**One-legged boom hopper for gait laboratories**

**Who and why**
- University groups study how much of running a leg's own springiness can do, with one driven joint.
- They need a ready rig: a two-segment leg with a driven hip and a passive, springy knee, on a boom that circles a post.
- We build to order for single customers, two a year. Spares must be obtainable one at a time.

**What it must do**
- Swing the hip as a sine wave: 30° each way at 2 Hz, 13° at 3.5 Hz, 10° at 4 Hz. The mid position shifts by up to 15°.
- Lift the foot at least 10 mm in each hop at 3.5 Hz.
- Cover 5 m in one run; runs repeat through the working day.
- Keep the body's pitch and roll within 5° in a hop.
- Report hip angle, knee angle and laps.

**Size and mass**
- Hip 180 to 250 mm above the table.
- Works on a 1.3 m square table, standing free.
- Leg, hip and drive: 0.5 kg at most. Whole rig: 6 kg at most.

**Loads**
- A 20 N landing on the foot.
- A hand turning the shank against its end stops with 3 N m.
- The drive stalled.
- If the controller fails, the hip must still stop safely at the end of its travel.

**Connections and environment**
- 12 V, 29 W.
- Controller, motor driver and supply stay off the rig and connect through one 25-pole D-sub. The driver has a brake input for each direction.
- Dry laboratory, smooth table, friction 0.5 to 0.9 under the foot.

**Service**
- Knee spring changed in ten minutes with hand tools.
- Weight on the foot trimmed without new parts.
- 30 hours of hopping between changes of wear parts.

**Cost**
- Middle of the range for laboratory equipment. Reliable experiments matter more than the last saving.

**Design reasoning**

## What the hop asks

The fastest command is 30° at 2 Hz: 2π × 2 × 30 = 377°/s. The hardest in torque are 13° at 3.5 Hz and 10° at 4 Hz, which both peak at about (2π × 3.5)² × 0.227 = 110 rad/s².

I allow the hip to rise or sink 25 mm in a hop. The 0.42 kg hopper weighs 4.1 N, so the 20 N landing is about five times its weight.

## How long a boom, and what goes on it

Two laps must cover 5 m, so the radius is at least 5 / 4π = 0.40 m. The table caps it near 0.6 m. I take 500 mm, with the lift axis 28 mm in front of the post.

| Choice | Taken | Rejected, and why |
|---|---|---|
| Holding the body level | one tube; 25 mm of lift rolls it asin(25/472) = 3.0° | parallelogram boom: no roll, but a second tube and more hinges for 3° |
| Motor place | at the hip, in line with the shaft | at the post: a 6 mm steel shaft 450 mm long winds up 6° at 2.4 N m |
| Knee spring | tension spring beside the thigh, pulling a band over a round plate | torsion spring on the axle: competes with bearings and angle magnet for 20 mm of width, and a change strips the joint |
| Wires at the post | bundle winds on the post for two laps | slip ring: more sliding contacts in the sensor lines, for laps nobody asked for |

The boom is 10 × 1 mm aluminium tube, 466.5 mm long and 36 g. About 390 mm of it twists under the hip's reaction: 1.8° at 1.2 N m, 3.6° at stall.

## The hip drive

Behind a 100:1 gearbox the armature's inertia counts 10,000 times. An armature of 7 g cm² becomes 0.007 kg m², beside 0.002 for the leg. The 3.5 Hz swing then needs 110 × 0.009 = 0.99 N m at peak, 0.70 rms. An armature of twice the inertia would need 1.2 N m rms.

I therefore specify a slim neodymium motor: 0.9 N m rated, 2.4 N m at stall, 63 rpm free. It draws 2.4 A at stall, which is 29 W. With ground load I estimate peaks of 1.2 N m. The gears take 1 N m, 3 at peaks; the jaw coupling takes 2 and 4.

The shaft runs in a 625 and a 696 bearing, one in each cheek of the fork. An 8 mm square drives the leg. A set screw alone on a 6 mm shaft would see 2400/3 = 800 N.

The controller stops at 50°. Hall switches trip at 51.5 to 55° and work the driver's brake inputs directly. At 60° a horn on the leg meets a polyurethane sleeve.

If the hip stands still for 0.3 s while its sine wave runs, the controller switches the motor off and ends the run. The slowest swing, at 2 Hz, crosses its whole range in 0.25 s, so a sound run never trips this.

## The knee and its spring

The links are 130 and 96 mm, and the knee rests 48° from straight, so a landing folds it. The ankle lies 96 × sin 48° = 71 mm behind the knee, so standing needs 4.1 × 0.071 = 0.29 N m.

The spring gives 2.37 N/mm on a 16 mm radius: 0.61 N m/rad. Stretched 7.5 mm as fitted, it gives 17.8 N × 16 mm = 0.28 N m. That holds the leg on its stop once a relief spring on the boom has taken 0.7 N off the foot. With a lever of about 80 mm the leg's stiffness is 95 N/m. Half a bounce takes π√(0.42/95) = 0.21 s of the 0.286 s cycle, which leaves time for flight.

The band is stainless strip, 0.05 mm thick. Round 16 mm it bends to 190,000 × 0.025/16 = 300 MPa. Twice the thickness would double that.

A rib on the shank's fork runs between two polyurethane cords, 62° of fold apart. The 3 N m hand load puts 3000/10.5 = 286 N on the rib, 143 N on each bearing. At the thigh tube's cable slot it gives 3000/37 = 81 MPa, a third of yield.

## Post, lift and relief

Two rings turn on 6803 bearings about a 14 mm post. The lower carries the lift hinge, the upper a relief spring. That spring pulls 7.6 N, 45 mm from the lift axis, and takes 342/472 = 0.7 N off the foot. Sliding its clamp 10 mm changes this by about 0.3 N.

If the boom rests on its lower stop, the hopper tips the stand with 4.1 × 0.43 = 1.8 N m. The 5 kg stand resists with 49 × 0.0715 = 3.5 N m. Hence a granite base.

## Made two a year

No tooling pays at this volume. Nearly everything is cut from stock or bought. The knee and the boom's root share one fork block, axle, bearing set and stop.

| Pieces | Material | Process, and what it asks |
|---|---|---|
| Blocks, forks, foot clevis, clamps, knuckle, knee plate, stop disc, post plate | aluminium 6061-T6 | milled; rounded or drilled inside corners, slits 0.8 mm wide |
| Swivel rings, limit and foot discs, liners, ankle plug | aluminium 6061-T6 | turned; bearing seats bored from one side |
| Boom, thigh, shank | aluminium 6061-T6 tube | sawn; leg tubes also milled |
| Motor bracket | aluminium 6061-T6 angle | sawn, bored |
| Post, flange, collars, sleeves, axles, hip shaft, spacers, toggle | stainless 303 | turned; square, flats and slits milled; post, axles and hip shaft ground |
| Band | stainless spring steel 301 | laser-cut, formed, spot-welded, electropolished |
| Springs | spring steel, zinc plated | coiled, baked after plating |
| Sole | TPU | turned |
| Limit board | FR4 | etched |

Bought: granite with inserts, gearmotor, coupling, bearings, sensors, magnets, buffers, plugs and fasteners.

## Wires that hop and circle

The knee's cable climbs inside the thigh tube, leaves by a slot and loops round the hip with slack. Two more sensor cables leave through the hip fork's deck. All are tied to the boom at three places, with a plug in each so the hopper comes off. At the post they form a loop that turns with the boom; spare turns lie behind the granite. The controller ends a run at the second lap, and the boom is led back.

## Assembly and service

1. Build granite, plate, flange and post; clamp on the lower pivot with its hinge, then the upper; hang the boom's root on the hinge.
2. Build the leg from the knee outward.
3. Slide the clamps onto the bare boom, which lines them up, and screw the hip fork beneath.
4. Hold the leg in the fork, push the shaft in from the motor's side, then add the spacer, both bearings and the clip.
5. Fit the drive, clamp the boom in its root, hook on the relief spring and lay the cables.

The knee spring hangs in the open beside the thigh, so a change leaves the joint together. With the spring off, one screw frees the band.

## Against the brief

| Target | Verdict |
|---|---|
| 30° at 2 Hz | missed: the peak equals the motor's free speed; about 28° in the air, less under load. The gearbox needs a ratio below 100:1; ground load and end stop must then be worked out again, as torque falls and speed rises |
| 13° at 3.5 Hz, 10° at 4 Hz | within rating for inertia, 0.70 N m rms each; under ground load to be tested |
| Mid position ±15° | met: 45° needed, 50° allowed |
| Foot lift 10 mm | to be tested; estimate 14 mm |
| 5 m run | met by the cables, which allow 6.3 m; for runs all day, inertia asks 0.70 of the motor's 0.9 N m, but its heat under ground load is to be tested |
| Pitch and roll 5° | 1.8° and 3.0° worked out; to be tested |
| Hip, knee and lap signals | a sensor is fitted for each; the knee's takes 20 to 70 mT and should see 33 to 66, so its signal is to be tested over the whole fold, and the magnet changed if the field strays outside |
| Hip height | met: 215.5 mm |
| 1.3 m table | met: 1.12 m swept with the leg at its stop |
| Standing free | met: 3.5 against 1.8 N m |
| Hopper 0.5 kg, rig 6 kg | met: about 0.42 and 5.42 kg |
| 20 N landing | the knee carries it: at a friction of 0.9 the sole also drags with 18 N, and 20 × 0.071 + 18 × 0.0855 = 3.0 N m, no more than the hand's 3, but beyond about 10 N the knee ends on its buffer. Not shown for the hip: there the same forces make 20 × 0.071 + 18 × 0.2155 = 5.3 N m, where the gears take 3 at peaks. How much of this reaches them must be worked out before release |
| 3 N m on the shank | met: 81 MPa |
| Stalled drive | met for a short stall: 2.4 N m, where the gears take 3 at peaks but only 1 for long. The controller therefore switches the motor off after 0.3 s; that winding and gears bear this, the gearmotor's maker must confirm. A leg blocked on one side only still swings back, so stalls under 0.3 s can repeat there, and load the gears, until someone stops the run; a limit for that is still to be set. If the controller has failed, only the thermal cut-out ends a stall, and it guards the winding, not the gears |
| Safe end of travel | switches and buffer fitted; to be tested |
| 12 V, 29 W, one D-sub | power and plug met (12 × 2.4 + 5 × 0.03 = 28.95 W with the sensors, the driver being limited to 2.4 A), the cable's way missed: the plug lies inside the foot's circle, so the cable beyond it must be led clear of the track. Over the table top every way out crosses it, so the table needs a hole beside the plug; will the laboratory drill one? |
| Friction 0.5 to 0.9 | to be tested |
| Spring change in ten minutes | to be tested |
| Foot load trimmed | met: sliding clamp |
| 30 hours between wear parts | to be tested; the band's estimate is 5 × 10⁵ hops, 40 hours |
| Single spares | met for made and catalogue parts; the special motor depends on its supplier, so we buy a second with each rig and stock it, at added cost |
| Cost | not costed; parts, work and the second motor must be priced before release |

Three trade-offs remain. The motor is a purchase specification that a supplier must confirm. A table that grips well above 0.9 may push it past its rating, so it has a thermal cut-out. There is no holding brake.

The model that follows still has the 100:1 gearbox, and doesn't include the cable's hole. Both hold up its release, as do the open sums for the landing's load on the gears and for the cost.

design.py (build123d, millimetres) builds the pieces and their assembly, and ends with product, the parts list, where each made piece names the folder of its shop programs. Its other words: bodies: what moves as one, the first standing still; joins: how the copies of a body hold; joints: a tree, each at 0 in the pose drawn; after: joints that move first; flexible: thin and springy; stops: copies that meet at the end of a range; couples: gears, screws, belts and cables; springs: their two ends; cables: drawn only; order: each copy with the way it comes from, and how far; show: about six seconds of the product at work; slings: cloth or cord fast to two bodies; in_place: wound, tied or threaded where it sits; yearly: how many are made in a year; spec: the ratings, loads, sizes and flows of such a product; drives: what moves each axis; tools: tool points with their payload; unit: two parts of one bought reducer or screw. Part 1 of 3:

FILE: design.py
"""One-legged boom hopper: a driven hip and a sprung knee, on a boom that circles a post."""
from itertools import zip_longest
from math import acos, asin, atan, cos, degrees, radians, sin, tan
from typing import NamedTuple

from build123d import *


# ---------------------------------------------------------------- axes and links
THIGH = 130
SHANK = 96                  # knee to ankle bolt
KNEE_REST = 48              # from straight: an inner angle of 132
KNEE_FOLD = 62              # down to an inner angle of 70
HIP_SWING, HIP_STOP = 50, 60    # each way: the controller's limit and the buffered stop
LIFT_UP, LIFT_DOWN = 20, 12     # a degree lower, the folded leg would lie on the table
ANKLE_H, FOOT_TILT = 21.3, 7
RADIUS = 500                # post to the leg's plane
BOOM_RISE = 30              # boom above the hip axis
LIFT_OFFSET = 28            # lift axis in front of the post
HIP_Z = THIGH + SHANK * cos(radians(KNEE_REST)) + ANKLE_H
BOOM_Z = HIP_Z + BOOM_RISE

# ---------------------------------------------------------------- standard parts
PITCH = {1.6: 0.35, 2: 0.4, 2.5: 0.45, 3: 0.5, 4: 0.7, 5: 0.8, 10: 1.5}
CAP_HEAD = {1.6: (3, 1.5), 2.5: (4.5, 2), 3: (5.5, 2.5), 4: (7, 3)}     # ISO 4762: head, key
PAN_HEAD = {2: (4, 1.6), 3: (5.6, 2.4)}                     # ISO 7045: head, height
SUNK_HEAD = 2.24                                            # ISO 10642: head over thread
DRILL_POINT = 118
LEAD_IN = 0.3
PRESS = 0.01                        # a shouldered bearing seat under its outer ring: M7
BOND = 0.02                         # room for retaining compound
HIP_BEARING = (5, 16, 5, 8.5)       # 625: bore, outside, width, inner ring
DRIVE_BEARING = (6, 15, 5, 8.9)     # 696, on the motor's side
AXLE_BEARING = (5, 13, 4, 7.6)      # 695
RING_BEARING = (17, 26, 5, 19.9)    # 6803
MAGNET_D, MAGNET_H = 4, 3           # south pole toward its switch
POT_PIN_D = 2

# ---------------------------------------------------------------- stand
STONE_W, STONE_D, STONE_H, STONE_TURN = 175, 195, 40, -26
PAD_D, PAD_H, PAD_INSET = 12, 5, 16
PLATE_W, PLATE_T, PLATE_HOLES = 60, 6, 46                   # hole spacing
FLANGE_D, FLANGE_T, FLANGE_PCD, FLANGE_SEAT = 45, 7, 32, 4.2
NECK_D, NECK_H = 15, 10
POST_D, POST_FIT, POST_TOP, POST_EDGE = 14, 13.98, 366, 0.5
STUD_D, STUD_L, STUD_EDGE, RELIEF_D, RELIEF_W = 10, 16, 1, 7.7, 3       # M10 end of the post
STONE_TOP = PAD_H + STONE_H
FLANGE_Z = STONE_TOP + PLATE_T
POST_Z = FLANGE_Z + FLANGE_T + NECK_H
POST_L = POST_TOP - POST_Z

# ---------------------------------------------------------------- boom pivot
RING_D, RING_H, RING_LIP_D, RING_SPACING = 45, 11, 24, 50
RING_HOLE_X, RING_HOLE_Y = 5, -16.5
COLLAR_H, COLLAR_BOSS, COLLAR_SLIT = 9.5, 0.5, 1.5
COLLAR_PINCH_Y, COLLAR_SEAT_X, COLLAR_TURNS = -16, 6, (-5, -35)
LAP_R, LAP_ANGLE, LAP_PITCH, BLANK_ANGLE = 17, 150, 0.5, 75
SHOULDER_D = 19.5                   # bears on a 6803's inner ring only
SLEEVE_FIT, SLEEVE_RIM = 16.99, 1
RING_SEAT = COLLAR_H + COLLAR_BOSS
SLEEVE_L = RING_SEAT + 2 * RING_BEARING[2]
KNUCKLE_W, KNUCKLE_H, KNUCKLE_HEEL, KNUCKLE_BACK, KNUCKLE_FOOT = 22, 22, 8, 16, 6
PIVOT_Z = BOOM_Z - KNUCKLE_H / 2 - RING_H - RING_SEAT

# ---------------------------------------------------------------- tubes and the blocks that clamp them
TUBE_D, TUBE_WALL = 10, 1
BLOCK_W, BLOCK_D = 16, 20
SOCKET_D, SOCKET_DEPTH = 10.05, 14          # takes drawn tube at its largest
CLAMP_BORE = 10.1                           # slides along drawn, anodised tube
CABLE_WAY = 7                               # passes a sensor's plug
HOLE_D, HOLE_X, HOLE_Y, HOLE_ROWS = 2.5, 5.25, 7.5, (3, 12)
SLIT, CROSS_SLIT_AT, CROSS_SLIT_DEPTH = 0.8, 7.5, 9
HIP_BLOCK_L, KNEE_BLOCK_L = 28, 32.5
SLOT_W, SLOT_L, SLOT_AT = 4, 12, 23
THIGH_TUBE_L = THIGH - HIP_BLOCK_L - KNEE_BLOCK_L + 2 * SOCKET_DEPTH
SHANK_TUBE_L = SHANK - KNEE_BLOCK_L + SOCKET_DEPTH          # to the ankle bolt
BOOM_OVERHANG = 13                  # past the leg's plane
BOOM_ROOT = LIFT_OFFSET + KNEE_BLOCK_L - SOCKET_DEPTH
BOOM_L = RADIUS + BOOM_OVERHANG - BOOM_ROOT
CLAMP_L, CLAMP_H, CLAMP_HOLE_Y, CLAMP_PINCH_Z = 14, 20, 4.5, 7.3
CLAMP_AT = (-5, 42)                 # from the leg's plane
SPRING_CLAMP_AT, SPRING_PIN_X, SPRING_PIN_Y = -179, 4, 3
SPRING_PIN_THREAD = 5.3             # ends above the boom's bore

# ---------------------------------------------------------------- knee and lift joints
FORK_W, FORK_GAP, FORK_FLOOR, FORK_ROOT, AXLE_SLOT = 32, 25, 14.5, 18, 5.1
AXLE_D, AXLE_FIT, AXLE_L, AXLE_THREAD, AXLE_EDGE = 5, 4.99, 46, 8, 0.5
AXLE_COLLAR_D, AXLE_RIM_D = 6.9, 7.5        # between the inner rings; the knee's ring magnet is bonded on it, against the rim
KNEE_MAGNET_D, KNEE_MAGNET_BORE, KNEE_MAGNET_L = 10, 7, 8       # magnetised across: 33 to 66 mT at the knee sensor's middle, however it is turned
AXLE_FLATS, AXLE_FLAT_L, KEY_SLOT, KEY_SLOT_R = 4, 4, 4.1, 1.25     # the rear cheek keys the axle
AXLE_FLAT_AT = (FORK_W + FORK_GAP) / 4
SPACER_D, SPACER_BORE = 6.8, 5.1    # bears on an inner ring only
LINER_D, LINER_BORE, LINER_EDGE = AXLE_BEARING[1], 11, 0.2      # between the outer rings; the seat's lip has the same bore
LINER_L = BLOCK_D - 2 * AXLE_BEARING[2]
SPACER_L = (FORK_GAP - BLOCK_D) / 2         # faced to suit the fork, so that the axle drops in
RIB_T, RIB_W, RIB_TOP = 4, 12, 9            # on the fork's floor: its flanks strike the buffers, square to the axle's slots
LUG_R, LUG_ROOT_R, OVERRUN = 14.1, 1.5, 5   # the lugs hold the buffers, and meet the rib so many degrees past each end
BUFFER_D, BUFFER_L, BUFFER_AT, BUFFER_GRIP = 4, 18, 10.5, 0.1       # each in a keyhole narrower than itself
WINDOW_W, WINDOW_H, WINDOW_DEPTH, WINDOW_TOP, WINDOW_R = 13, 5.7, 12.5, 13, 2       # holds the knee sensor
WINDOW_AT = WINDOW_TOP - WINDOW_H / 2
PULLEY_R, PULLEY_T, PULLEY_RELIEF, PULLEY_PLAY = 16, 6, 0.4, 0.1
TAIL_W, TAIL_L, CORNER_D = 22, 24, 3
STOP_DISC_D, STOP_DISC_T, STOP_R = 27, 2, 11.4
PILOT_D, PILOT_FIT = 15, 14.97      # the disc's seat on the knee block
STOP_ANGLES = (-24, 190)            # both screws' heads stand beyond the lugs
BAND_W, BAND_RISE, BAND_SCREW_ANGLE = 5, 38.5, 81
BAND_T = 0.05                       # the plate is 640 thicknesses across: 300 MPa of bending, and 70 to 160 of pull in a hop
BAND_SEAT, BAND_BLEND, BAND_HOLE, BAND_TAB, BAND_KINK = 15.5, 4, 3.2, 3, 2      # the screw clamps it on a flat; the tab keeps it from turning
BAND_LEAN, LOOP_SHIFT = 1.6, 1.5            # both put the loop on the line from the plate's rim to the spring's anchor
LOOP_W, BAND_SLANT = 4, (20, 28)
LOOP_CLOSE, LOOP_GAP, LOOP_TAIL, LOOP_SLOT_DROP, WELD_D = 6, 0.02, 3, 2.5, 1.5      # the loop's welded tail
WELD_DROP, WELD_PITCH = 0.8, 2              # two spots abreast, right under the foot of a slender loop, whose legs then hardly peel them
BAND_Y = -(BLOCK_D / 2 + (PULLEY_T + PULLEY_RELIEF) / 2)
TOGGLE_D, TOGGLE_L, TOGGLE_WAIST, TOGGLE_GROOVE = 2.5, 9, 1.6, 1.6
TOGGLE_X, LOOP_D = PULLEY_R - LOOP_GAP / 2, TOGGLE_D + BOND

# ---------------------------------------------------------------- hip
HIP_FORK_W, HIP_FORK_D, HIP_FORK_TOP, HIP_FORK_TAIL, DECK_T, CHEEK_T = 26, 34, 20, 49, 4, 6.5
HIP_LIP_D = 13.4                    # behind each bearing's outer ring
HIP_GAP = HIP_FORK_D - 2 * CHEEK_T
HIP_SEAT_Y = HIP_FORK_D / 2 - HIP_BEARING[2]
DECK_Z = HIP_FORK_TOP - DECK_T
DECK_HOLE_X, BRACKET_SCREW_Y = 10.3, (20, 30)
CABLE_SLOT_Y, CABLE_SLOT_W, CABLE_SLOT_L = 6.8, 3.6, 7      # passes a sensor's plug
BOARD_T, BOARD_Z, BOARD_NOTCH = 0.8, (0.9, 15.8), 6
SWITCH_X, SWITCH_Z = 10.3, 3.8      # each limit switch trips between 51.5 and 55 degrees, and stays on past the stop
BOARD_HOLE_D, BOARD_HOLE_X, BOARD_HOLE_Z = 1.8, 11.3, (9, 12.5)
DRIVER_HOLE_D = 2                   # through the inner cheek, for the board screws' key
HIP_SPACER_L, HIP_PLAY = 3, 0.2     # the play lies at the back
RECESS_R, RECESS_Y = 13.5, HIP_SPACER_L - HIP_SEAT_Y        # the hip block clears the board by 0.7
FRONT_EAR_W = 10                    # passes the limit switches even with the buffer crushed
EAR_GAP, SADDLE_END, SADDLE_W, SADDLE_R, SHOULDER_Z, SLOT_FLOOR_Z = (-7.1, 4), -2.5, 14.4, 2, -9.8, -12.5
HORN_R, HORN_T, HORN_ROOT_R = 14.5, 4, 3                    # on the rear ear: they strike the hip's buffer
STOP_PIN_D, STOP_PIN_L, STOP_PIN_R, STOP_PIN_ANGLE = 4, 12, 12.5, 145
HIP_BUFFER_D, HIP_BUFFER_L = 8, 6
SQUARE, SQUARE_FIT, SQUARE_D, SQUARE_R, SQUARE_PILOT = 8, 7.97, 10, 1, 7
BLOCK_SCREW_Y, BLOCK_SCREW_L = (EAR_GAP[1] + BLOCK_D / 2) / 2, 4
SHAFT_FRONT, SHAFT_BACK, SHAFT_STEP, SHAFT_CONE = -19, 23.5, EAR_GAP[0], 0.5
DRIVE_D, DRIVE_FIT, SHAFT_FLAT = 6, 5.99, 2.5               # behind the front ear it is as thick as the gearbox's shaft, with the same flats
SHAFT_COLLAR_Y, SHAFT_SHOULDER_D, SHAFT_SHOULDER_Y = BLOCK_D / 2 + 1, 8, HIP_SEAT_Y - HIP_PLAY      # behind the block, and before the inner ring
CLIP_GROOVE_D, CLIP_GROOVE_W, CLIP_D, CLIP_T = 4, 0.75, 9, 0.7      # DIN 6799
CAM_D, CAM_T, CAM_EDGE, CAM_MAGNET_R = 24, 4.5, 0.8, 9
CAM_Y = -6.6                        # against the potentiometer's rotor, 1.3 clear of the board's parts
POT_D, POT_T, POT_Y, POT_ROTOR_D = 19, 5.5, -1.8, 9
POT_ROTOR_L = EAR_GAP[1] - CAM_Y - CAM_T
BRACKET_W, BRACKET_L, BRACKET_H, BRACKET_T, BRACKET_Y = 36, 30, 40, 4, 17.2
MOTOR_Y = BRACKET_Y + BRACKET_L
GEARBOX_D, GEARBOX_L, MOTOR_D, MOTOR_L = 37, 25.5, 34, 28   # 37 mm spur gearmotor
MOTOR_OFFSET, MOTOR_PCD, MOTOR_SHAFT_L, MOTOR_FLAT_L, BUSH_D, BUSH_L = 7, 31, 21, 12, 12, 6
GEARBOX_HOLES = [(MOTOR_PCD / 2 * cos(radians(a)), MOTOR_PCD / 2 * sin(radians(a)) - MOTOR_OFFSET) for a in (60, 120, 240, 300, 0, 180)]
MOTOR_HOLES = GEARBOX_HOLES[:4]     # those that the bracket uses
MOTOR_SCREW_SEAT = 1
COUPLING_D, COUPLING_STEPS = 19, (17.5, SHAFT_BACK, 27.5, 34)
HUB_FLAT_FROM = COUPLING_STEPS[0] - LEAD_IN
HUB_SCREW_X, HUB_SCREW_SEAT, HUB_SCREW_L = -5.2, 3, 8       # across each hub's slit

# ---------------------------------------------------------------- foot
NOSE_R, NOSE_ARC, ANKLE_HOLE = 4.5, 5.1, 3.2
PLUG_D, PLUG_L = 7.8, 9
CLEVIS_D, CLEVIS_GAP, CLEVIS_DROP, CLEVIS_BASE = 14, 10.08, 7, 2.2
FOOT_D, FOOT_T, FOOT_EDGE = 20, 6, 0.5
SOLE_D, SOLE_CROWN, SOLE_H = 28, 6.5, 9
SOLE_SEAT, SOLE_RECESS = ANKLE_H - CLEVIS_DROP - FOOT_T, FOOT_D + 0.2
CROWN_R, SOLE_RIM_R = ((SOLE_D / 2) ** 2 + SOLE_CROWN ** 2) / (2 * SOLE_CROWN), SOLE_H - SOLE_CROWN

# ---------------------------------------------------------------- springs: wire, outside, coils, stretch as fitted
# The knee spring's wire is as heavy as its length allows: the eyes see 850 MPa in a hop and 1270 at the stop
KNEE_SPRING = (1.2, 7.2, 41.25, 7.5)        # 0.6 N m/rad on the knee plate, 18 to 59 N; a landing of over 10 N ends on the buffer
RELIEF_SPRING = (1.2, 10, 98, 24)           # 7.6 N with the boom level, which takes 0.7 N off the leg
ANCHOR_X, ANCHOR_OUT, RELIEF_HOOK_H = 13, 11, 6.5
RING_HOOK_H, EYE_ROOM = 9.5, 2              # on the ring the eye lies between a lock nut and the screw's head, so that the coils clear the ring's edge
TIE_AT, TIE_BULGE = ((-378, 5), (-217, 0), (-92, -35)), 3.5     # place on the boom, turn about it
CABLE_D, LEAD_D, WIRE_D = 2.7, 1.3, 0.7

X, Y, Z = Vector(1, 0, 0), Vector(0, 1, 0), Vector(0, 0, 1)
BASE = (Align.CENTER, Align.CENTER, Align.MIN)
TOP = (Align.CENTER, Align.CENTER, Align.MAX)


# ================================================================ shared features
class Bore(NamedTuple):
    """A hole that is drilled, flat (flat-bottomed), tapped, reamed or bored; mouth is its 90 degree countersink, fine a fine pitch."""
    kind: str
    at: tuple
    along: Vector
    d: float
    depth: float
    blind: bool = False
    mouth: float = 0
    fine: float = 0

    @property
    def pitch(self):
        return self.fine or PITCH[self.d]

    @property
    def drill(self):
        """Diameter and depth of the drill; under a blind thread it goes two pitches further."""
        if self.kind != "tapped":
            return self.d, self.depth
        return round(self.d - self.pitch, 2), self.depth + 2 * self.pitch * self.blind


def point_of(d):
    return d / 2 / tan(radians(DRILL_POINT / 2))


def sink(bores):
    """Cuts the holes into the part that is being built."""
    for bore in bores:
        mouth, (d, depth) = Plane(bore.at, z_dir=bore.along), bore.drill
        with Locations(mouth):
            Cylinder(bore.d / 2, bore.depth, align=BASE, mode=Mode.SUBTRACT)
            if depth > bore.depth:
                Cylinder(d / 2, depth, align=BASE, mode=Mode.SUBTRACT)
            if bore.mouth:
                Cone(bore.mouth / 2, bore.d / 2, (bore.mouth - bore.d) / 2, align=BASE, mode=Mode.SUBTRACT)
        if bore.blind and bore.kind in ("drilled", "tapped"):
            with Locations(mouth.offset(depth)):
                Cone(d / 2, 0, point_of(d), align=BASE, mode=Mode.SUBTRACT)


def seat(kind, at, along, d, depth, blind=False):
    """A reamed or bored seat with its lead-in."""
    return Bore(kind, at, along, d, depth, blind, d + 2 * LEAD_IN)


def break_rims(part, radius, length=LEAD_IN):
    """Chamfers the part's full circles of that radius."""
    rims = [e for e in part.edges().filter_by(GeomType.CIRCLE) if abs(e.radius - radius) < 1e-4 and e.is_closed]
    chamfer(rims, length)


def polar(r, angle, z=0):
    return r * cos(radians(angle)), r * sin(radians(angle)), z


def side_plane(y):
    """Sketch plane with x and z as they lie in the piece; extrudes toward -y."""
    return Plane.XZ.offset(-y)


def round_ended(width, length):
    """A bar from -length up to a half round about the origin."""
    with BuildSketch() as outline:
        Circle(width / 2)
        Rectangle(width, length, align=(Align.CENTER, Align.MAX))
    return outline.sketch


def about_axle(r, angle, y=0):
    """A place round an axle along y, at an angle from -z toward -x: the way the knee folds, the boom lifts and the hip swings back."""
    return -r * sin(radians(angle)), y, -r * cos(radians(angle))


def beside(angle, along, aside):
    """A point of a side view: along a ray at that angle about the axle, and aside toward greater angles."""
    x, _, z = Vector(about_axle(along, angle)) + Vector(about_axle(aside, angle + 90))
    return x, z


def with_roots(outline, radius):
    """An outline with its inside corners as the cutter leaves them."""
    with BuildSketch() as rounded:
        add(outline)
        edges = rounded.wire().order_edges()
        corners = [a @ 1 for a, b in zip(edges, [*edges[1:], edges[0]]) if (a % 1).cross(b % 0).Z < -0.01]
        fillet([rounded.vertices().sort_by_distance(corner)[0] for corner in corners], radius)
    return rounded.sketch


def notched(outline, ends):
    """Takes the way of a fork's rib out of an outline; a lug is left beyond each end of the range."""
    first, last = ends[0] - OVERRUN, ends[1] + OVERRUN
    with BuildSketch() as lugs:
        add(outline)
        Polygon(beside(last, 0, RIB_T / 2), beside(last, 2 * LUG_R, RIB_T / 2), beside(first, 2 * LUG_R, -RIB_T / 2), beside(first, 0, -RIB_T / 2),
                align=None, mode=Mode.SUBTRACT)
        Circle(BLOCK_W / 2)
    return lugs.sketch


def buffer_bores(ends, back):
    """The keyholes of two buffers, which touch the rib at the ends of the range."""
    places = [beside(end, BUFFER_AT, side * (RIB_T + BUFFER_D) / 2) for end, side in zip(ends, (-1, 1))]
    return [Bore("drilled", (x, back, z), -Y, BUFFER_D - BUFFER_GRIP, BUFFER_L, True) for x, z in places]


def axle_bores(front, back):
    """One seat for both bearings and their liner, with a lip at the back."""
    return [seat("bored", (0, front, 0), Y, AXLE_BEARING[1] + BOND, BLOCK_D / 2 - front, True),
            Bore("drilled", (0, BLOCK_D / 2, 0), Y, LINER_BORE, back - BLOCK_D / 2)]


def tube(outside, bore, length):
    with BuildPart() as piece:
        Cylinder(outside / 2, length, align=BASE)
        Cylinder(bore / 2, length, align=BASE, mode=Mode.SUBTRACT)
    return piece.part


def socket_bores(length, spare, spare_front):
    """The end that all tube blocks share, at z = -length: socket, pinch screw and spare holes (side in y, row; in front only the rows)."""
    first, second = (row - length for row in HOLE_ROWS)
    pinch = (BLOCK_W / 2, HOLE_Y, first)
    return [
        seat("bored", (0, 0, -length), Z, SOCKET_D, SOCKET_DEPTH, True),
        Bore("tapped", pinch, -X, 3, BLOCK_W),
        Bore("drilled", pinch, -X, 3.2, BLOCK_W / 2),
        *(Bore("drilled", (BLOCK_W / 2, side * HOLE_Y, (first, second)[row]), -X, HOLE_D, BLOCK_W) for side, row in spare),
        *(Bore("drilled", (side * HOLE_X, -BLOCK_D / 2, (first, second)[row]), Y, HOLE_D, 4, True) for row in spare_front for side in (-1, 1)),
    ]


def socket_slits(length):
    """Frees the socket's jaws: a slit along the tube and one across it."""
    with Locations((0, BLOCK_D / 2, -length)):
        Box(SLIT, BLOCK_D / 2, CROSS_SLIT_AT, align=(Align.CENTER, Align.MAX, Align.MIN), mode=Mode.SUBTRACT)
    with Locations((0, BLOCK_D / 2, CROSS_SLIT_AT - length)):
        Box(BLOCK_W, CROSS_SLIT_DEPTH, SLIT, align=(Align.CENTER, Align.MAX, Align.CENTER), mode=Mode.SUBTRACT)


# ================================================================ stand
PLATE_SCREWS = [(a * PLATE_HOLES / 2, b * PLATE_HOLES / 2) for a in (-1, 1) for b in (-1, 1)]
FLANGE_SCREWS = [polar(FLANGE_PCD / 2, a)[:2] for a in range(0, 360, 90)]
INSERT_DEPTH = 12
PLATE_BORES = [*(Bore("drilled", (x, y, PLATE_T), -Z, 5.5, PLATE_T, mouth=5 * SUNK_HEAD) for x, y in PLATE_SCREWS),
               *(Bore("tapped", (x, y, PLATE_T), -Z, 4, PLATE_T) for x, y in FLANGE_SCREWS)]
FLANGE_BORES = [*(Bore("drilled", (x, y, FLANGE_T), -Z, 4.5, FLANGE_T) for x, y in FLANGE_SCREWS),
                *(Bore("flat", (x, y, FLANGE_T), -Z, 8, FLANGE_SEAT, True) for x, y in FLANGE_SCREWS)]


def make_granite():
    with BuildPart() as stone:
        Box(STONE_W, STONE_D, STONE_H, align=TOP)
        chamfer(stone.edges().filter_by(Axis.Z), 2)
        chamfer([*stone.edges().group_by(Axis.Z)[0], *stone.edges().group_by(Axis.Z)[-1]], 0.8)
        sink(Bore("flat", (x, y, 0), -Z, 5, INSERT_DEPTH) for x, y in PLATE_SCREWS)
    return stone.part


def make_post_plate():
    with BuildPart() as plate:
        Box(PLATE_W, PLATE_W, PLATE_T, align=BASE)
        sink(PLATE_BORES)
    return plate.part


def make_post_flange():
    with BuildPart() as flange:
        Cylinder(FLANGE_D / 2, FLANGE_T, align=BASE)
        break_rims(flange, FLANGE_D / 2)
        Cylinder(NECK_D / 2, FLANGE_T + NECK_H, align=BASE)
        sink([Bore("tapped", (0, 0, FLANGE_T + NECK_H), -Z, STUD_D, FLANGE_T + NECK_H), *FLANGE_BORES])
    return flange.part


def make_post():
    with BuildPart() as post:
        Cylinder(POST_FIT / 2, POST_L, align=BASE)
        chamfer(post.edges().sort_by(Axis.Z)[-1], POST_EDGE)
        Cylinder(RELIEF_D / 2, RELIEF_W, align=TOP)
        with Locations((0, 0, -RELIEF_W)):
            Cylinder(STUD_D / 2, STUD_L - RELIEF_W, align=TOP)
        chamfer(post.edges().sort_by(Axis.Z)[0], STUD_EDGE)
    return post.part


# ================================================================ boom pivot
COLLAR_PINCH = (COLLAR_SEAT_X, COLLAR_PINCH_Y, COLLAR_H / 2)
COLLAR_BORES = [Bore("flat", (RING_D / 2, *COLLAR_PINCH[1:]), -X, 8, RING_D / 2 - COLLAR_SEAT_X, True),
                Bore("tapped", COLLAR_PINCH, -X, 4, 15, True),
                Bore("drilled", COLLAR_PINCH, -X, 4.5, COLLAR_SEAT_X),
                Bore("tapped", polar(LAP_R, LAP_ANGLE), Z, 5, COLLAR_H, fine=LAP_PITCH),
                Bore("tapped", polar(LAP_R, BLANK_ANGLE), Z, 3, COLLAR_H)]       # a spare hole
RING_SCREW_ANGLES = (0, 90, 180, 270)
RING_MAGNET = polar(LAP_R, 135)
RING_BORES = [*(Bore("tapped", polar(RING_D / 2, a, RING_H / 2), -Vector(polar(1, a)), 4, (RING_D - RING_BEARING[1]) / 2 + 0.5) for a in RING_SCREW_ANGLES),
              *(Bore("tapped", (side * RING_HOLE_X, RING_HOLE_Y, RING_H), -Z, 3, 7, True) for side in (-1, 1)),
              Bore("drilled", RING_MAGNET, Z, MAGNET_D + 0.1, MAGNET_H, True)]
LIFT_ENDS = (-LIFT_DOWN, LIFT_UP)
LIFT_BUFFERS = buffer_bores(LIFT_ENDS, KNUCKLE_W / 2)
KNUCKLE_SCREWS = [(KNUCKLE_H / 2 - KNUCKLE_FOOT, side * RING_HOLE_X, LIFT_OFFSET + RING_HOLE_Y) for side in (-1, 1)]
KNUCKLE_BORES = [*axle_bores(-KNUCKLE_W / 2, KNUCKLE_W / 2), *LIFT_BUFFERS, *(Bore("drilled", at, X, 3.4, KNUCKLE_FOOT) for at in KNUCKLE_SCREWS)]


def make_pivot_sleeve():
    """Carries a ring's bearings."""
    with BuildPart() as sleeve:
        Cylinder(SLEEVE_FIT / 2, SLEEVE_L, align=BASE)
        chamfer(sleeve.edges().sort_by(Axis.Z)[0], LEAD_IN)
        with Locations((0, 0, SLEEVE_L)):
            Cylinder(SHOULDER_D / 2, SLEEVE_RIM, align=BASE)
        sink([seat("reamed", (0, 0, 0), Z, POST_D, SLEEVE_L + SLEEVE_RIM)])
        Box(SLIT, SHOULDER_D, SLEEVE_L + SLEEVE_RIM, align=(Align.CENTER, Align.MAX, Align.MIN), mode=Mode.SUBTRACT)
    return sleeve.part


def make_clamp_collar():
    with BuildPart() as collar:
        Cylinder(RING_D / 2, COLLAR_H, align=BASE)
        break_rims(collar, RING_D / 2)
        Cylinder(SHOULDER_D / 2, RING_SEAT, align=BASE)
        sink([seat("reamed", (0, 0, RING_SEAT), -Z, RING_BEARING[0], RING_SEAT), *COLLAR_BORES])
        Box(COLLAR_SLIT, RING_D, RING_SEAT, align=(Align.CENTER, Align.MAX, Align.MIN), mode=Mode.SUBTRACT)
    return collar.part


def make_swivel_ring():
    with BuildPart() as ring:
        Cylinder(RING_D / 2, RING_H, align=BASE)
        break_rims(ring, RING_D / 2)
        sink([seat("bored", (0, 0, 0), Z, RING_BEARING[1] - PRESS, 2 * RING_BEARING[2], True),
              Bore("bored", (0, 0, 0), Z, RING_LIP_D, RING_H), *RING_BORES])
    return ring.part


def knuckle_outline():
    with BuildSketch() as outline:
        Circle(LUG_R)
        Rectangle(KNUCKLE_H, 2 * KNUCKLE_BACK, mode=Mode.INTERSECT)
        Rectangle(KNUCKLE_H, KNUCKLE_BACK, align=(Align.CENTER, Align.MIN))
    return outline.sketch


def make_lift_knuckle():
    """Stands on the lower ring, with x down and z toward the post; the buffers in its two lugs stop the boom's fork."""
    with BuildPart() as knuckle:
        extrude(side_plane(0) * with_roots(notched(knuckle_outline(), LIFT_ENDS), LUG_ROOT_R), KNUCKLE_W / 2, both=True)
        with Locations((KNUCKLE_H / 2 - KNUCKLE_FOOT, 0, KNUCKLE_HEEL)):
            Box(KNUCKLE_H, KNUCKLE_W, KNUCKLE_BACK, align=(Align.MAX, Align.CENTER, Align.MIN), mode=Mode.SUBTRACT)
        sink(KNUCKLE_BORES)
    return knuckle.part


# ================================================================ boom
CLAMP_PINCH = [(BLOCK_W / 2, side * CLAMP_HOLE_Y, CLAMP_PINCH_Z) for side in (-1, 1)]
CLAMP_SEAT = seat("bored", (0, -CLAMP_L / 2, 0), Y, CLAMP_BORE, CLAMP_L)
CLAMP_BORES = [CLAMP_SEAT,
               *(Bore("tapped", at, -X, 3, BLOCK_W) for at in CLAMP_PINCH),
               *(Bore("drilled", at, -X, 3.2, BLOCK_W / 2) for at in CLAMP_PINCH),
               *(Bore("tapped", (side * HOLE_X, CLAMP_HOLE_Y, -CLAMP_H / 2), Z, 2.5, 4.7, True) for side in (-1, 1))]
SPRING_CLAMP_BORES = [CLAMP_SEAT,
                      Bore("tapped", (-BLOCK_W / 2, *CLAMP_PINCH[0][1:]), X, 3, BLOCK_W),
                      Bore("drilled", (-BLOCK_W / 2, *CLAMP_PINCH[0][1:]), X, 3.2, BLOCK_W / 2),
                      Bore("tapped", (SPRING_PIN_X, SPRING_PIN_Y, CLAMP_H / 2), -Z, 3, SPRING_PIN_THREAD, True)]


def make_boom():
    return tube(TUBE_D, TUBE_D - 2 * TUBE_WALL, BOOM_L)


def slit_clamp(bores):
    with BuildPart() as clamp:
        Box(BLOCK_W, CLAMP_L, CLAMP_H)
        sink([*bores, seat("bored", (0, CLAMP_L / 2, 0), -Y, CLAMP_BORE, LEAD_IN)])
        Box(SLIT, CLAMP_L, CLAMP_H, align=BASE, mode=Mode.SUBTRACT)
    return clamp.part


def make_boom_clamp():
    with BuildPart() as clamp:
        add(slit_clamp(CLAMP_BORES))
        with Locations((0, 0, CLAMP_H / 2)):
            Box(BLOCK_W, SLIT, CROSS_SLIT_DEPTH, align=TOP, mode=Mode.SUBTRACT)
    return clamp.part


def make_spring_clamp():
    return slit_clamp(SPRING_CLAMP_BORES)


# ================================================================ hip
BOARD_SCREWS = [(side * BOARD_HOLE_X, z) for side in (-1, 1) for z in BOARD_HOLE_Z]
CLAMP_SCREWS = [(side * HOLE_X, y) for y in (CLAMP_AT[0] + CLAMP_HOLE_Y, CLAMP_AT[1] - CLAMP_HOLE_Y) for side in (-1, 1)]
BRACKET_SCREWS = [(side * DECK_HOLE_X, y) for y in BRACKET_SCREW_Y for side in (-1, 1)]
POT_PIN = (DECK_HOLE_X, POT_Y + POT_T / 2, HIP_FORK_TOP)
STOP_PIN = about_axle(STOP_PIN_R, STOP_PIN_ANGLE, HIP_FORK_D / 2)
CABLE_SLOTS = [(DECK_HOLE_X, side * CABLE_SLOT_Y) for side in (-1, 1)]
HIP_FORK_BORES = [*(seat("bored", (0, side * HIP_FORK_D / 2, 0), Y * -side, outside + BOND, width, True)
                    for side, (_, outside, width, _) in ((-1, HIP_BEARING), (1, DRIVE_BEARING))),
                  Bore("bored", (0, -HIP_SEAT_Y, 0), Y, HIP_LIP_D, HIP_SEAT_Y + HIP_FORK_D / 2),
                  *(Bore("tapped", (x, -HIP_FORK_D / 2, z), Y, 1.6, CHEEK_T) for x, z in BOARD_SCREWS),
                  *(Bore("drilled", (x, y, DECK_Z), Z, 2.7, DECK_T, mouth=2.5 * SUNK_HEAD) for x, y in CLAMP_SCREWS),
                  *(Bore("drilled", (x, y, HIP_FORK_TOP), -Z, 2.2, DECK_T) for x, y in BRACKET_SCREWS),
                  Bore("reamed", POT_PIN, -Z, POT_PIN_D + BOND, DECK_T)]
INNER_CHEEK_BORES = [*(Bore("drilled", (x, HIP_FORK_D / 2, z), -Y, DRIVER_HOLE_D, CHEEK_T) for x, z in BOARD_SCREWS),
                     seat("reamed", STOP_PIN, -Y, STOP_PIN_D + BOND, CHEEK_T)]
BRACKET_BORES = [Bore("bored", (0, BRACKET_T, DECK_Z), -Y, BUSH_D + 0.1, BRACKET_T, mouth=BUSH_D + 0.7),
                 *(Bore("drilled", (x, BRACKET_T, DECK_Z - z), -Y, 3.4, BRACKET_T) for x, z in MOTOR_HOLES),
                 *(Bore("flat", (x, BRACKET_T, DECK_Z - z), -Y, 6, MOTOR_SCREW_SEAT, True) for x, z in MOTOR_HOLES),
                 *(Bore("tapped", (x, MOTOR_Y - y, 0), Z, 2, BRACKET_T) for x, y in BRACKET_SCREWS)]
CAM_BORES = [Bore("tapped", (-CAM_D / 2, 0, CAM_T / 2), X, 2.5, CAM_D / 2 - SHAFT_FLAT),
             Bore("drilled", (0, CAM_MAGNET_R, CAM_T), -Z, MAGNET_D + 0.1, CAM_T)]
ANCHOR = (BLOCK_W / 2, -HOLE_Y, HOLE_ROWS[0] - HIP_BLOCK_L)
HIP_BLOCK_BORES = [Bore("flat", (0, BLOCK_D / 2, 0), -Y, SQUARE_PILOT, BLOCK_D / 2 - EAR_GAP[0], True),
                   seat("reamed", (0, EAR_GAP[0], 0), -Y, AXLE_D, EAR_GAP[0] - RECESS_Y),
                   *socket_bores(HIP_BLOCK_L, [(1, 1), (-1, 1)], (0, 1)),
                   Bore("tapped", ANCHOR, -X, 3, BLOCK_W),
                   Bore("tapped", (-BLOCK_W / 2, BLOCK_SCREW_Y, 0), X, 3, (BLOCK_W - SQUARE) / 2)]


def deck_slot(place):
    with BuildSketch() as slot:
        with Locations(place):
            SlotOverall(CABLE_SLOT_L, CABLE_SLOT_W, rotation=90)
    return slot.sketch


def make_hip_fork():
    with BuildPart() as fork:
        extrude(side_plane(HIP_FORK_D / 2) * round_ended(HIP_FORK_W, HIP_FORK_TOP).rotate(Axis.Z, 180), HIP_FORK_D)
        with Locations((0, 0, DECK_Z)):
            Box(HIP_FORK_W, HIP_GAP, 2 * DECK_Z, align=TOP, mode=Mode.SUBTRACT)
            Box(HIP_FORK_W, HIP_FORK_TAIL, DECK_T, align=(Align.CENTER, Align.MIN, Align.MIN))
        for place in CABLE_SLOTS:
            extrude(Plane.XY.offset(DECK_Z) * deck_slot(place), DECK_T, mode=Mode.SUBTRACT)
        sink([*HIP_FORK_BORES, *INNER_CHEEK_BORES])
    return fork.part


def make_motor_bracket():
    """A length of 40 x 30 x 4 angle, about its corner."""
    with BuildPart() as bracket:
        with BuildSketch(Plane.YZ):
            Rectangle(BRACKET_L, BRACKET_T, align=Align.MIN)
            Rectangle(BRACKET_T, BRACKET_H, align=Align.MIN)
        extrude(amount=BRACKET_W / 2, both=True)
        sink(BRACKET_BORES)
    return bracket.part


def make_hip_shaft():
    """Along z, which is the hip's y; the square drives the leg, one flat the limit disc and the potentiometer's rotor, and the other lies in the coupling."""
    with BuildPart() as shaft:
        for d, start, end in ((AXLE_FIT, SHAFT_FRONT, SHAFT_STEP), (DRIVE_FIT, SHAFT_STEP + SHAFT_CONE, SHAFT_BACK),
                              (SQUARE_D, EAR_GAP[1], SHAFT_COLLAR_Y), (SHAFT_SHOULDER_D, SHAFT_COLLAR_Y, SHAFT_SHOULDER_Y)):
            with Locations((0, 0, start)):
                Cylinder(d / 2, end - start, align=BASE)
        with Locations((0, 0, SHAFT_STEP)):
            Cone(AXLE_FIT / 2, DRIVE_FIT / 2, SHAFT_CONE, align=BASE)
        rims = shaft.edges().filter_by(GeomType.CIRCLE).group_by(Axis.Z)
        chamfer([rims[k].sort_by(SortBy.RADIUS)[-1] for k in (0, 3, -1)], LEAD_IN)
        with BuildSketch(Plane.XY.offset(-HIP_FORK_D / 2)):
            Circle(AXLE_D)
            Circle(CLIP_GROOVE_D / 2, mode=Mode.SUBTRACT)
        extrude(amount=-CLIP_GROOVE_W, mode=Mode.SUBTRACT)
        with BuildSketch(Plane.XY.offset(EAR_GAP[1])):
            Circle(SQUARE_D)
            Rectangle(SQUARE_FIT, SQUARE_FIT, mode=Mode.SUBTRACT)
        extrude(amount=BLOCK_D / 2 - EAR_GAP[1], mode=Mode.SUBTRACT)
        with Locations((-SHAFT_FLAT, 0, SHAFT_STEP)):
            Box(DRIVE_D, DRIVE_D, EAR_GAP[1] - SHAFT_STEP, align=(Align.MAX, Align.CENTER, Align.MIN), mode=Mode.SUBTRACT)
        with Locations((0, -SHAFT_FLAT, HUB_FLAT_FROM)):
            Box(DRIVE_D, DRIVE_D, SHAFT_BACK - HUB_FLAT_FROM, align=(Align.CENTER, Align.MAX, Align.MIN), mode=Mode.SUBTRACT)
    return shaft.part


def make_hip_spacer():
    return tube(SPACER_D, SPACER_BORE, HIP_SPACER_L)


def make_limit_disc():
    """Carries the magnet that trips a limit switch just past the controller's limit, each way."""
    with BuildPart() as disc:
        Cylinder(CAM_D / 2, CAM_T, align=BASE)
        chamfer(disc.edges().sort_by(Axis.Z)[-1], CAM_EDGE)
        sink([seat("reamed", (0, 0, CAM_T), -Z, DRIVE_D, CAM_T), *CAM_BORES])
    return disc.part


def make_limit_board():
    """Two Hall switches and their socket, on the inside of the outer cheek."""
    with BuildPart() as board:
        with BuildSketch():
            with Locations((0, BOARD_Z[0])):
                Rectangle(HIP_FORK_W, BOARD_Z[1] - BOARD_Z[0], align=(Align.CENTER, Align.MIN))
            Circle(BOARD_NOTCH, mode=Mode.SUBTRACT)
            with Locations(BOARD_SCREWS):
                Circle(BOARD_HOLE_D / 2, mode=Mode.SUBTRACT)
        extrude(amount=BOARD_T)
    return board.part


def horn_outline():
    """The rear ear; the radial face of each horn touches the buffer at one end of the swing."""
    clear = HIP_STOP + degrees(asin(HIP_BUFFER_D / 2 / STOP_PIN_R))
    with BuildSketch() as outline:
        for side, thick in ((-1, HORN_R), (1, HORN_T)):
            corners = ((0, 0), (HORN_R, 0), (HORN_R, side * thick), (0, side * thick))
            Polygon(*(beside(STOP_PIN_ANGLE + side * clear, *corner) for corner in corners[::-side]), align=None)
        Circle(HORN_R, mode=Mode.INTERSECT)
        add(round_ended(BLOCK_W, HIP_BLOCK_L))
    return outline.sketch


def make_hip_block():
    with BuildPart() as block:
        extrude(side_plane(0) * round_ended(BLOCK_W, HIP_BLOCK_L), BLOCK_D / 2, both=True)
        extrude(side_plane(BLOCK_D / 2) * with_roots(horn_outline(), HORN_ROOT_R), BLOCK_D / 2 - EAR_GAP[1])
        with Locations(side_plane(RECESS_Y)):
            Cylinder(RECESS_R, BLOCK_D, align=BASE, mode=Mode.SUBTRACT)
        with BuildSketch(Plane.XY.offset(SHOULDER_Z)):
            with Locations((0, EAR_GAP[0])):
                Rectangle(BLOCK_W, EAR_GAP[1] - EAR_GAP[0], align=(Align.CENTER, Align.MIN))
                Rectangle(BLOCK_W, BLOCK_D / 2, align=(Align.CENTER, Align.MAX))
                Rectangle(FRONT_EAR_W, BLOCK_D / 2, align=(Align.CENTER, Align.MAX), mode=Mode.SUBTRACT)
        extrude(amount=HIP_BLOCK_L, mode=Mode.SUBTRACT)
        with BuildSketch(Plane.XY.offset(SLOT_FLOOR_Z)):
            with Locations((0, EAR_GAP[0])):
                RectangleRounded(SADDLE_W, EAR_GAP[1] - EAR_GAP[0], SADDLE_R, align=(Align.CENTER, Align.MIN))      # a flat-floored saddle
            with Locations((0, SADDLE_END)):
                Rectangle(BLOCK_W, EAR_GAP[1] - SADDLE_END, align=(Align.CENTER, Align.MIN))
        extrude(amount=SHOULDER_Z - SLOT_FLOOR_Z, mode=Mode.SUBTRACT)
        with BuildSketch(side_plane(BLOCK_D / 2)):
            RectangleRounded(SQUARE, SQUARE, SQUARE_R)
        extrude(amount=BLOCK_D / 2 - EAR_GAP[1], mode=Mode.SUBTRACT)
        chamfer(block.faces().sort_by(Axis.Y)[-1].inner_wires()[0].edges(), LEAD_IN)
        sink(HIP_BLOCK_BORES)
        socket_slits(HIP_BLOCK_L)
    return block.part


# ================================================================ leg
def upturned(place):
    """The same place in the knee block, whose socket points up the thigh."""
    return -place[0], place[1], -place[2]


KNEE_ENDS = (180 + KNEE_REST, 180 + KNEE_REST + KNEE_FOLD)      # as the knee block lies
KNEE_BUFFERS = buffer_bores(KNEE_ENDS, BLOCK_D / 2)
STOP_SCREWS = [about_axle(STOP_R, angle, BLOCK_D / 2) for angle in STOP_ANGLES]
KNEE_BLOCK_BORES = [*axle_bores(-BLOCK_D / 2, BLOCK_D / 2 + STOP_DISC_T), *KNEE_BUFFERS,
                    *socket_bores(KNEE_BLOCK_L, [(1, 1), (-1, 0), (-1, 1)], (0, 1)),
                    Bore("drilled", (0, 0, SOCKET_DEPTH - KNEE_BLOCK_L), Z, CABLE_WAY, KNEE_BLOCK_L - SOCKET_DEPTH - WINDOW_TOP),
                    Bore("tapped", (0, -BLOCK_D / 2, -WINDOW_AT), Y, 2.5, (BLOCK_D - WINDOW_W) / 2),
                    Bore("tapped", upturned(STOP_SCREWS[1]), -Y, 2.5, (BLOCK_D - WINDOW_W) / 2 + 1)]
PULLEY_SCREWS = [(side * HOLE_X, HOLE_ROWS[1] - KNEE_BLOCK_L) for side in (-1, 1)]
FORK_BLOCK_BORES = [*socket_bores(KNEE_BLOCK_L, [(1, 1), (-1, 0)], (0,)),
                    *(Bore("tapped", (x, -BLOCK_D / 2, z), Y, 2.5, 4.7, True) for x, z in PULLEY_SCREWS)]
SEAT_ANGLE = BAND_SCREW_ANGLE - KNEE_REST       # between the band screw's flat and the flank of the plate's tail
BAND_SCREW_WAY = Vector(about_axle(1, SEAT_ANGLE - 90))
PULLEY_FRONT = -BLOCK_D / 2 - PULLEY_T
PULLEY_BORES = [*(Bore("drilled", (x, -BLOCK_D / 2, z), -Y, 2.7, PULLEY_T) for x, z in PULLEY_SCREWS),
                *(Bore("drilled", (side * BLOCK_W / 2, -BLOCK_D / 2, CORNER_D / 2 - FORK_ROOT - PULLEY_PLAY), -Y, CORNER_D, PULLEY_T) for side in (-1, 1)),
                Bore("tapped", tuple(BAND_SCREW_WAY * BAND_SEAT + Y * BAND_Y), -BAND_SCREW_WAY, 3, 7)]
STOP_DISC_BORES = [Bore("tapped", (STOP_SCREWS[0][0], STOP_SCREWS[0][2], STOP_DISC_T), -Z, 2.5, STOP_DISC_T),
                   Bore("drilled", (STOP_SCREWS[1][0], STOP_SCREWS[1][2], STOP_DISC_T), -Z, 2.6, STOP_DISC_T),
                   seat("reamed", (0, 0, STOP_DISC_T), -Z, PILOT_D, STOP_DISC_T)]


def cable_slot(z):
    with BuildSketch(side_plane(0)) as slot:
        with Locations((0, z)):
            SlotOverall(SLOT_L, SLOT_W, rotation=90)
    return slot.sketch


def make_thigh_tube():
    with BuildPart() as piece:
        add(tube(TUBE_D, TUBE_D - 2 * TUBE_WALL, THIGH_TUBE_L))
        extrude(cable_slot(THIGH_TUBE_L - SLOT_AT), TUBE_D, mode=Mode.SUBTRACT)
    return piece.part


def knee_block_outline():
    """With the metal for its lugs on the side that the knee folds to, where the knee plate hides it."""
    with BuildSketch() as outline:
        Circle(LUG_R)
        Rectangle(2 * LUG_R, 4 * LUG_R, align=(Align.MIN, Align.CENTER), mode=Mode.INTERSECT)
        add(round_ended(BLOCK_W, KNEE_BLOCK_L))
    return outline.sketch


def make_knee_block():
    with BuildPart() as block:
        extrude(side_plane(0) * with_roots(notched(knee_block_outline(), KNEE_ENDS), LUG_ROOT_R), BLOCK_D / 2, both=True)
        with Locations(side_plane(BLOCK_D / 2)):
            Cylinder(PILOT_FIT / 2, STOP_DISC_T, align=TOP)
        with BuildSketch(Plane.YZ.offset(-BLOCK_W / 2)):
            with Locations((0, -WINDOW_AT)):
                RectangleRounded(WINDOW_W, WINDOW_H, WINDOW_R)
        extrude(amount=WINDOW_DEPTH, mode=Mode.SUBTRACT)
        sink(KNEE_BLOCK_BORES)
        socket_slits(KNEE_BLOCK_L)
    return block.part


def make_fork_block():
    """The shank's head and the boom's root: its slotted cheeks drop over an axle, and its rib runs between two buffers."""
    with BuildPart() as block:
        extrude(side_plane(0) * round_ended(BLOCK_W, FORK_ROOT), FORK_W / 2, both=True)
        Box(BLOCK_W, BLOCK_D, KNEE_BLOCK_L, align=TOP)
        with Locations((0, 0, -FORK_FLOOR)):
            Box(BLOCK_W, FORK_GAP, KNEE_BLOCK_L, align=BASE, mode=Mode.SUBTRACT)
            Box(RIB_T, RIB_W, FORK_FLOOR - RIB_TOP, align=BASE)
        extrude(side_plane(0) * round_ended(AXLE_SLOT, BLOCK_W).rotate(Axis.Z, 180), FORK_W / 2, mode=Mode.SUBTRACT)
        with BuildSketch(side_plane(FORK_W / 2)):
            with Locations((0, -AXLE_SLOT / 2)):
                RectangleRounded(KEY_SLOT, BLOCK_W, KEY_SLOT_R, align=(Align.CENTER, Align.MIN))
        extrude(amount=FORK_W / 2, mode=Mode.SUBTRACT)
        sink(FORK_BLOCK_BORES)
        socket_slits(KNEE_BLOCK_L)
    return block.part


def make_axle():
    """Ground, with M5 at both ends; its collar centres it and its flats hold it while the nuts are tightened."""
    with BuildPart() as axle:
        Cylinder(AXLE_FIT / 2, AXLE_L)
        break_rims(axle, AXLE_FIT / 2, AXLE_EDGE)
        Cylinder(AXLE_COLLAR_D / 2, LINER_L)
        chamfer(axle.edges().filter_by(GeomType.CIRCLE).group_by(SortBy.RADIUS)[-1].sort_by(Axis.Z)[0], LEAD_IN)
        with Locations((0, 0, KNEE_MAGNET_L / 2)):
            Cylinder(AXLE_RIM_D / 2, (LINER_L - KNEE_MAGNET_L) / 2, align=BASE)
        with Locations([(side * (AXLE_FLATS + AXLE_D) / 2, 0, AXLE_FLAT_AT) for side in (-1, 1)]):
            Box(AXLE_D, AXLE_D, AXLE_FLAT_L, mode=Mode.SUBTRACT)
    return axle.part


def make_axle_spacer():
    return tube(SPACER_D, SPACER_BORE, SPACER_L)


def make_bearing_liner():
    with BuildPart() as liner:
        add(tube(LINER_D, LINER_BORE, LINER_L))
        break_rims(liner, LINER_D / 2, LINER_EDGE)
    return liner.part


def make_stop_disc():
    """On a pilot behind the knee block; it shuts the buffers into their keyholes."""
    with BuildPart() as disc:
        Cylinder(STOP_DISC_D / 2, STOP_DISC_T, align=BASE)
        sink(STOP_DISC_BORES)
    return disc.part


def knee_plate_outline():
    with BuildSketch() as outline:
        Circle(PULLEY_R)
        with PolarLocations(BAND_SEAT, 1, -SEAT_ANGLE):
            Rectangle(PULLEY_R, PULLEY_R, align=(Align.MIN, Align.CENTER), mode=Mode.SUBTRACT)
        fillet(outline.edges().filter_by(GeomType.LINE)[0].vertices().sort_by(Axis.Y)[-1], BAND_BLEND)
        Rectangle(TAIL_W, TAIL_L, align=(Align.CENTER, Align.MAX))
    return outline.sketch

def make_knee_plate():
    """The band's pulley, flush round the shank's outer cheek."""
    with BuildPart() as plate:
        extrude(side_plane(-BLOCK_D / 2) * knee_plate_outline(), PULLEY_T)
        extrude(side_plane(-BLOCK_D / 2) * round_ended(BLOCK_W + 2 * PULLEY_PLAY, FORK_ROOT + PULLEY_PLAY), PULLEY_T, mode=Mode.SUBTRACT)
        with Locations((0, -BLOCK_D / 2, -FORK_ROOT - PULLEY_PLAY)):       # clears the knee block
            Box(3 * PULLEY_R, PULLEY_RELIEF, 3 * PULLEY_R, align=(Align.CENTER, Align.MAX, Align.MIN), mode=Mode.SUBTRACT)
        sink(PULLEY_BORES)
    return plate.part


# The band's middle line: down round the rim, over the blend and along the flat; up to the loop, whose two legs are alike.
KINK_R, LOOP_R = BAND_KINK + BAND_T / 2, (LOOP_D + BAND_T) / 2
BLEND_ANGLE = degrees(acos((BAND_SEAT - BAND_BLEND) / (PULLEY_R - BAND_BLEND)))
BAND_WRAP = BAND_LEAN + BAND_SCREW_ANGLE - BLEND_ANGLE
SEAT_TO_SCREW = (PULLEY_R - BAND_BLEND) * sin(radians(BLEND_ANGLE))
SEAT_L = SEAT_TO_SCREW + (BAND_SEAT * cos(radians(SEAT_ANGLE)) - TAIL_W / 2) / sin(radians(SEAT_ANGLE)) - (BAND_KINK + BAND_T) * tan(radians(SEAT_ANGLE / 2))
LOOP_LEG = (LOOP_R * cos(radians(LOOP_CLOSE)) - (BAND_T + LOOP_GAP) / 2 - KINK_R * (1 - cos(radians(LOOP_CLOSE)))) / sin(radians(LOOP_CLOSE))
LOOP_FOOT = BAND_RISE - (LOOP_R + KINK_R) * sin(radians(LOOP_CLOSE)) - LOOP_LEG * cos(radians(LOOP_CLOSE))


def band_edges(start, end):
    """The strip's outline, along and across it, clockwise."""
    rear = [(start, BAND_W / 2), (BAND_SLANT[0], BAND_W / 2), (BAND_SLANT[1], LOOP_SHIFT + LOOP_W / 2), (end, LOOP_SHIFT + LOOP_W / 2)]
    front = [(end, LOOP_SHIFT - LOOP_W / 2), (BAND_SLANT[1], LOOP_SHIFT - LOOP_W / 2), (BAND_SLANT[0], -BAND_W / 2), (start, -BAND_W / 2)]
    return [*rear, *front]


def band_span(along):
    """The strip's rear and front edge at a place on its slant."""
    share = (along - BAND_SLANT[0]) / (BAND_SLANT[1] - BAND_SLANT[0])
    return [share * LOOP_SHIFT + side * (BAND_W + share * (LOOP_W - BAND_W)) / 2 for side in (1, -1)]


def make_band():
    """Spring strip, about the knee axis: from under its screw round the plate, up, and in a spot-welded loop round the toggle."""
    side_view = Plane((0, 0, 0), x_dir=Y, z_dir=-X)
    with BuildPart() as band:
        with BuildLine() as course:
            wrap = CenterArc((0, 0), PULLEY_R + BAND_T / 2, 0, -BAND_WRAP)
            blend = JernArc(wrap @ 1, wrap % 1, BAND_BLEND + BAND_T / 2, -BLEND_ANGLE)
            flat = Line(blend @ 1, blend @ 1 + blend % 1 * SEAT_L)
            kink = JernArc(flat @ 1, flat % 1, KINK_R, SEAT_ANGLE)
            Line(kink @ 1, kink @ 1 + kink % 1 * BAND_TAB)
            rise = Line(wrap @ 0, wrap @ 0 + Y * LOOP_FOOT)
            opening = JernArc(rise @ 1, rise % 1, KINK_R, -LOOP_CLOSE)
            up = Line(opening @ 1, opening @ 1 + opening % 1 * LOOP_LEG)
            loop = JernArc(up @ 1, up % 1, LOOP_R, 180 + 2 * LOOP_CLOSE)
            down = Line(loop @ 1, loop @ 1 + loop % 1 * LOOP_LEG)
            closing = JernArc(down @ 1, down % 1, KINK_R, -LOOP_CLOSE)
            Line(closing @ 1, closing @ 1 + closing % 1 * LOOP_TAIL)
        path = course.wire()
        with BuildSketch(Plane(path @ 0, x_dir=Z, z_dir=path % 0)):
            Rectangle(2 * BAND_W, BAND_T)
        sweep(path=path)
        with BuildSketch(side_view):
            Polygon(*band_edges(-2 * PULLEY_R, 2 * BAND_RISE)[::-1], align=None)
            with Locations((BAND_RISE, LOOP_SHIFT)):        # the spring's eye passes through both legs, under the toggle
                SlotCenterToCenter(2 * LOOP_SLOT_DROP, TOGGLE_GROOVE, mode=Mode.SUBTRACT)
        extrude(amount=2 * PULLEY_R, both=True, mode=Mode.INTERSECT)
        with Locations(side_view.offset(-TOGGLE_X)):
            with Locations((LOOP_FOOT - WELD_DROP, sum(band_span(LOOP_FOOT - WELD_DROP)) / 2)):
                with GridLocations(1, WELD_PITCH, 1, 2):
                    Cylinder(WELD_D / 2, BAND_T)
        way = Vector(polar(1, -BAND_WRAP - BLEND_ANGLE))
        sink([Bore("drilled", tuple(way * PULLEY_R), -way, BAND_HOLE, 1)])
    return band.part


def make_toggle():
    """Bonded in the band's loop, so that it stays when the spring is off; the spring's eye lies in its groove and in the band's slot."""
    with BuildPart() as toggle:
        Cylinder(TOGGLE_D / 2, TOGGLE_L)
        break_rims(toggle, TOGGLE_D / 2)
        Cylinder(TOGGLE_D, TOGGLE_GROOVE, mode=Mode.SUBTRACT)
        Cylinder(TOGGLE_WAIST / 2, TOGGLE_GROOVE)
    return toggle.part


ANKLE_BORE = Bore("drilled", (0, -TUBE_D / 2, 0), Y, ANKLE_HOLE, TUBE_D)
CLEVIS_BORES = [Bore("drilled", (0, -CLEVIS_D / 2, 0), Y, ANKLE_HOLE, CLEVIS_D),
                Bore("drilled", (0, 0, CLEVIS_BASE - CLEVIS_DROP), -Z, 2.7, CLEVIS_BASE, mouth=2.5 * SUNK_HEAD)]
FOOT_BORE = Bore("tapped", (0, 0, FOOT_T), -Z, 2.5, FOOT_T)
PLUG_BORES = [Bore("drilled", (0, -PLUG_D / 2, 0), Y, ANKLE_HOLE, PLUG_D)]


def make_shank_tube():
    """Its end is rounded about the ankle bolt, which is the origin."""
    with BuildPart() as piece:
        with Locations((0, 0, -NOSE_R)):
            add(tube(TUBE_D, TUBE_D - 2 * TUBE_WALL, SHANK_TUBE_L + NOSE_R))
        with BuildSketch(side_plane(0)):
            Rectangle(2 * TUBE_D, TUBE_D, align=(Align.CENTER, Align.MAX))
            with Locations((0, TUBE_D / 2 - NOSE_R)):
                Circle(NOSE_ARC, mode=Mode.SUBTRACT)
        extrude(amount=TUBE_D, both=True, mode=Mode.SUBTRACT)
        extrude(cable_slot(SHANK_TUBE_L - SLOT_AT), TUBE_D, mode=Mode.SUBTRACT)
        sink([ANKLE_BORE])
    return piece.part


def make_ankle_plug():
    """Keeps the tube round under the ankle bolt."""
    with BuildPart() as plug:
        Sphere(PLUG_D / 2)
        Cylinder(PLUG_D / 2, PLUG_L, align=BASE)
        chamfer(plug.edges().sort_by(Axis.Z)[-1], LEAD_IN)
        sink(PLUG_BORES)
    return plug.part


def make_foot_clevis():
    with BuildPart() as clevis:
        extrude(side_plane(0) * round_ended(2 * NOSE_R, CLEVIS_DROP), CLEVIS_D / 2, both=True)
        with Locations((0, 0, CLEVIS_BASE - CLEVIS_DROP)):
            Box(2 * NOSE_R, CLEVIS_GAP, CLEVIS_D, align=BASE, mode=Mode.SUBTRACT)
        sink(CLEVIS_BORES)
    return clevis.part


def make_foot_disc():
    with BuildPart() as disc:
        Cylinder(FOOT_D / 2, FOOT_T, align=BASE)
        chamfer(disc.edges().sort_by(Axis.Z)[-1], FOOT_EDGE)
        sink([FOOT_BORE])
    return disc.part


def make_sole():
    with BuildPart() as sole:
        with BuildSketch(Plane.XZ):
            with BuildLine():
                crown = RadiusArc((0, 0), (SOLE_D / 2, SOLE_CROWN), -CROWN_R)
                rim = RadiusArc(crown @ 1, (SOLE_D / 2 - SOLE_RIM_R, SOLE_H), -SOLE_RIM_R)
                Polyline(rim @ 1, (SOLE_RECESS / 2, SOLE_H), (SOLE_RECESS / 2, SOLE_SEAT), (0, SOLE_SEAT), (0, 0))
            make_face()
        revolve(axis=Axis.Z)
    return sole.part


# ================================================================ frames of the assembly
STONE = Pos(0, 0, STONE_TOP) * Rot(0, 0, STONE_TURN)
PIVOTS = [Pos(0, 0, PIVOT_Z + k * RING_SPACING) for k in (0, 1)]
COLLARS = [pivot * Rot(0, 0, turn) for pivot, turn in zip(PIVOTS, COLLAR_TURNS)]
RINGS = [pivot * Pos(0, 0, RING_SEAT) * Rot(0, 0, turn) for pivot, turn in zip(PIVOTS, (0, -degrees(atan(RING_HOLE_X / -RING_HOLE_Y))))]
LIFT = Location(Plane((0, -LIFT_OFFSET, BOOM_Z), x_dir=-Z, z_dir=Y))
SPRING_CLAMP = Pos(0, SPRING_CLAMP_AT, BOOM_Z)
HIP = Pos(0, -RADIUS, HIP_Z)
CLAMPS = [HIP * Pos(0, y, BOOM_RISE) * Rot(0, 0, turn) for y, turn in zip(CLAMP_AT, (0, 180))]
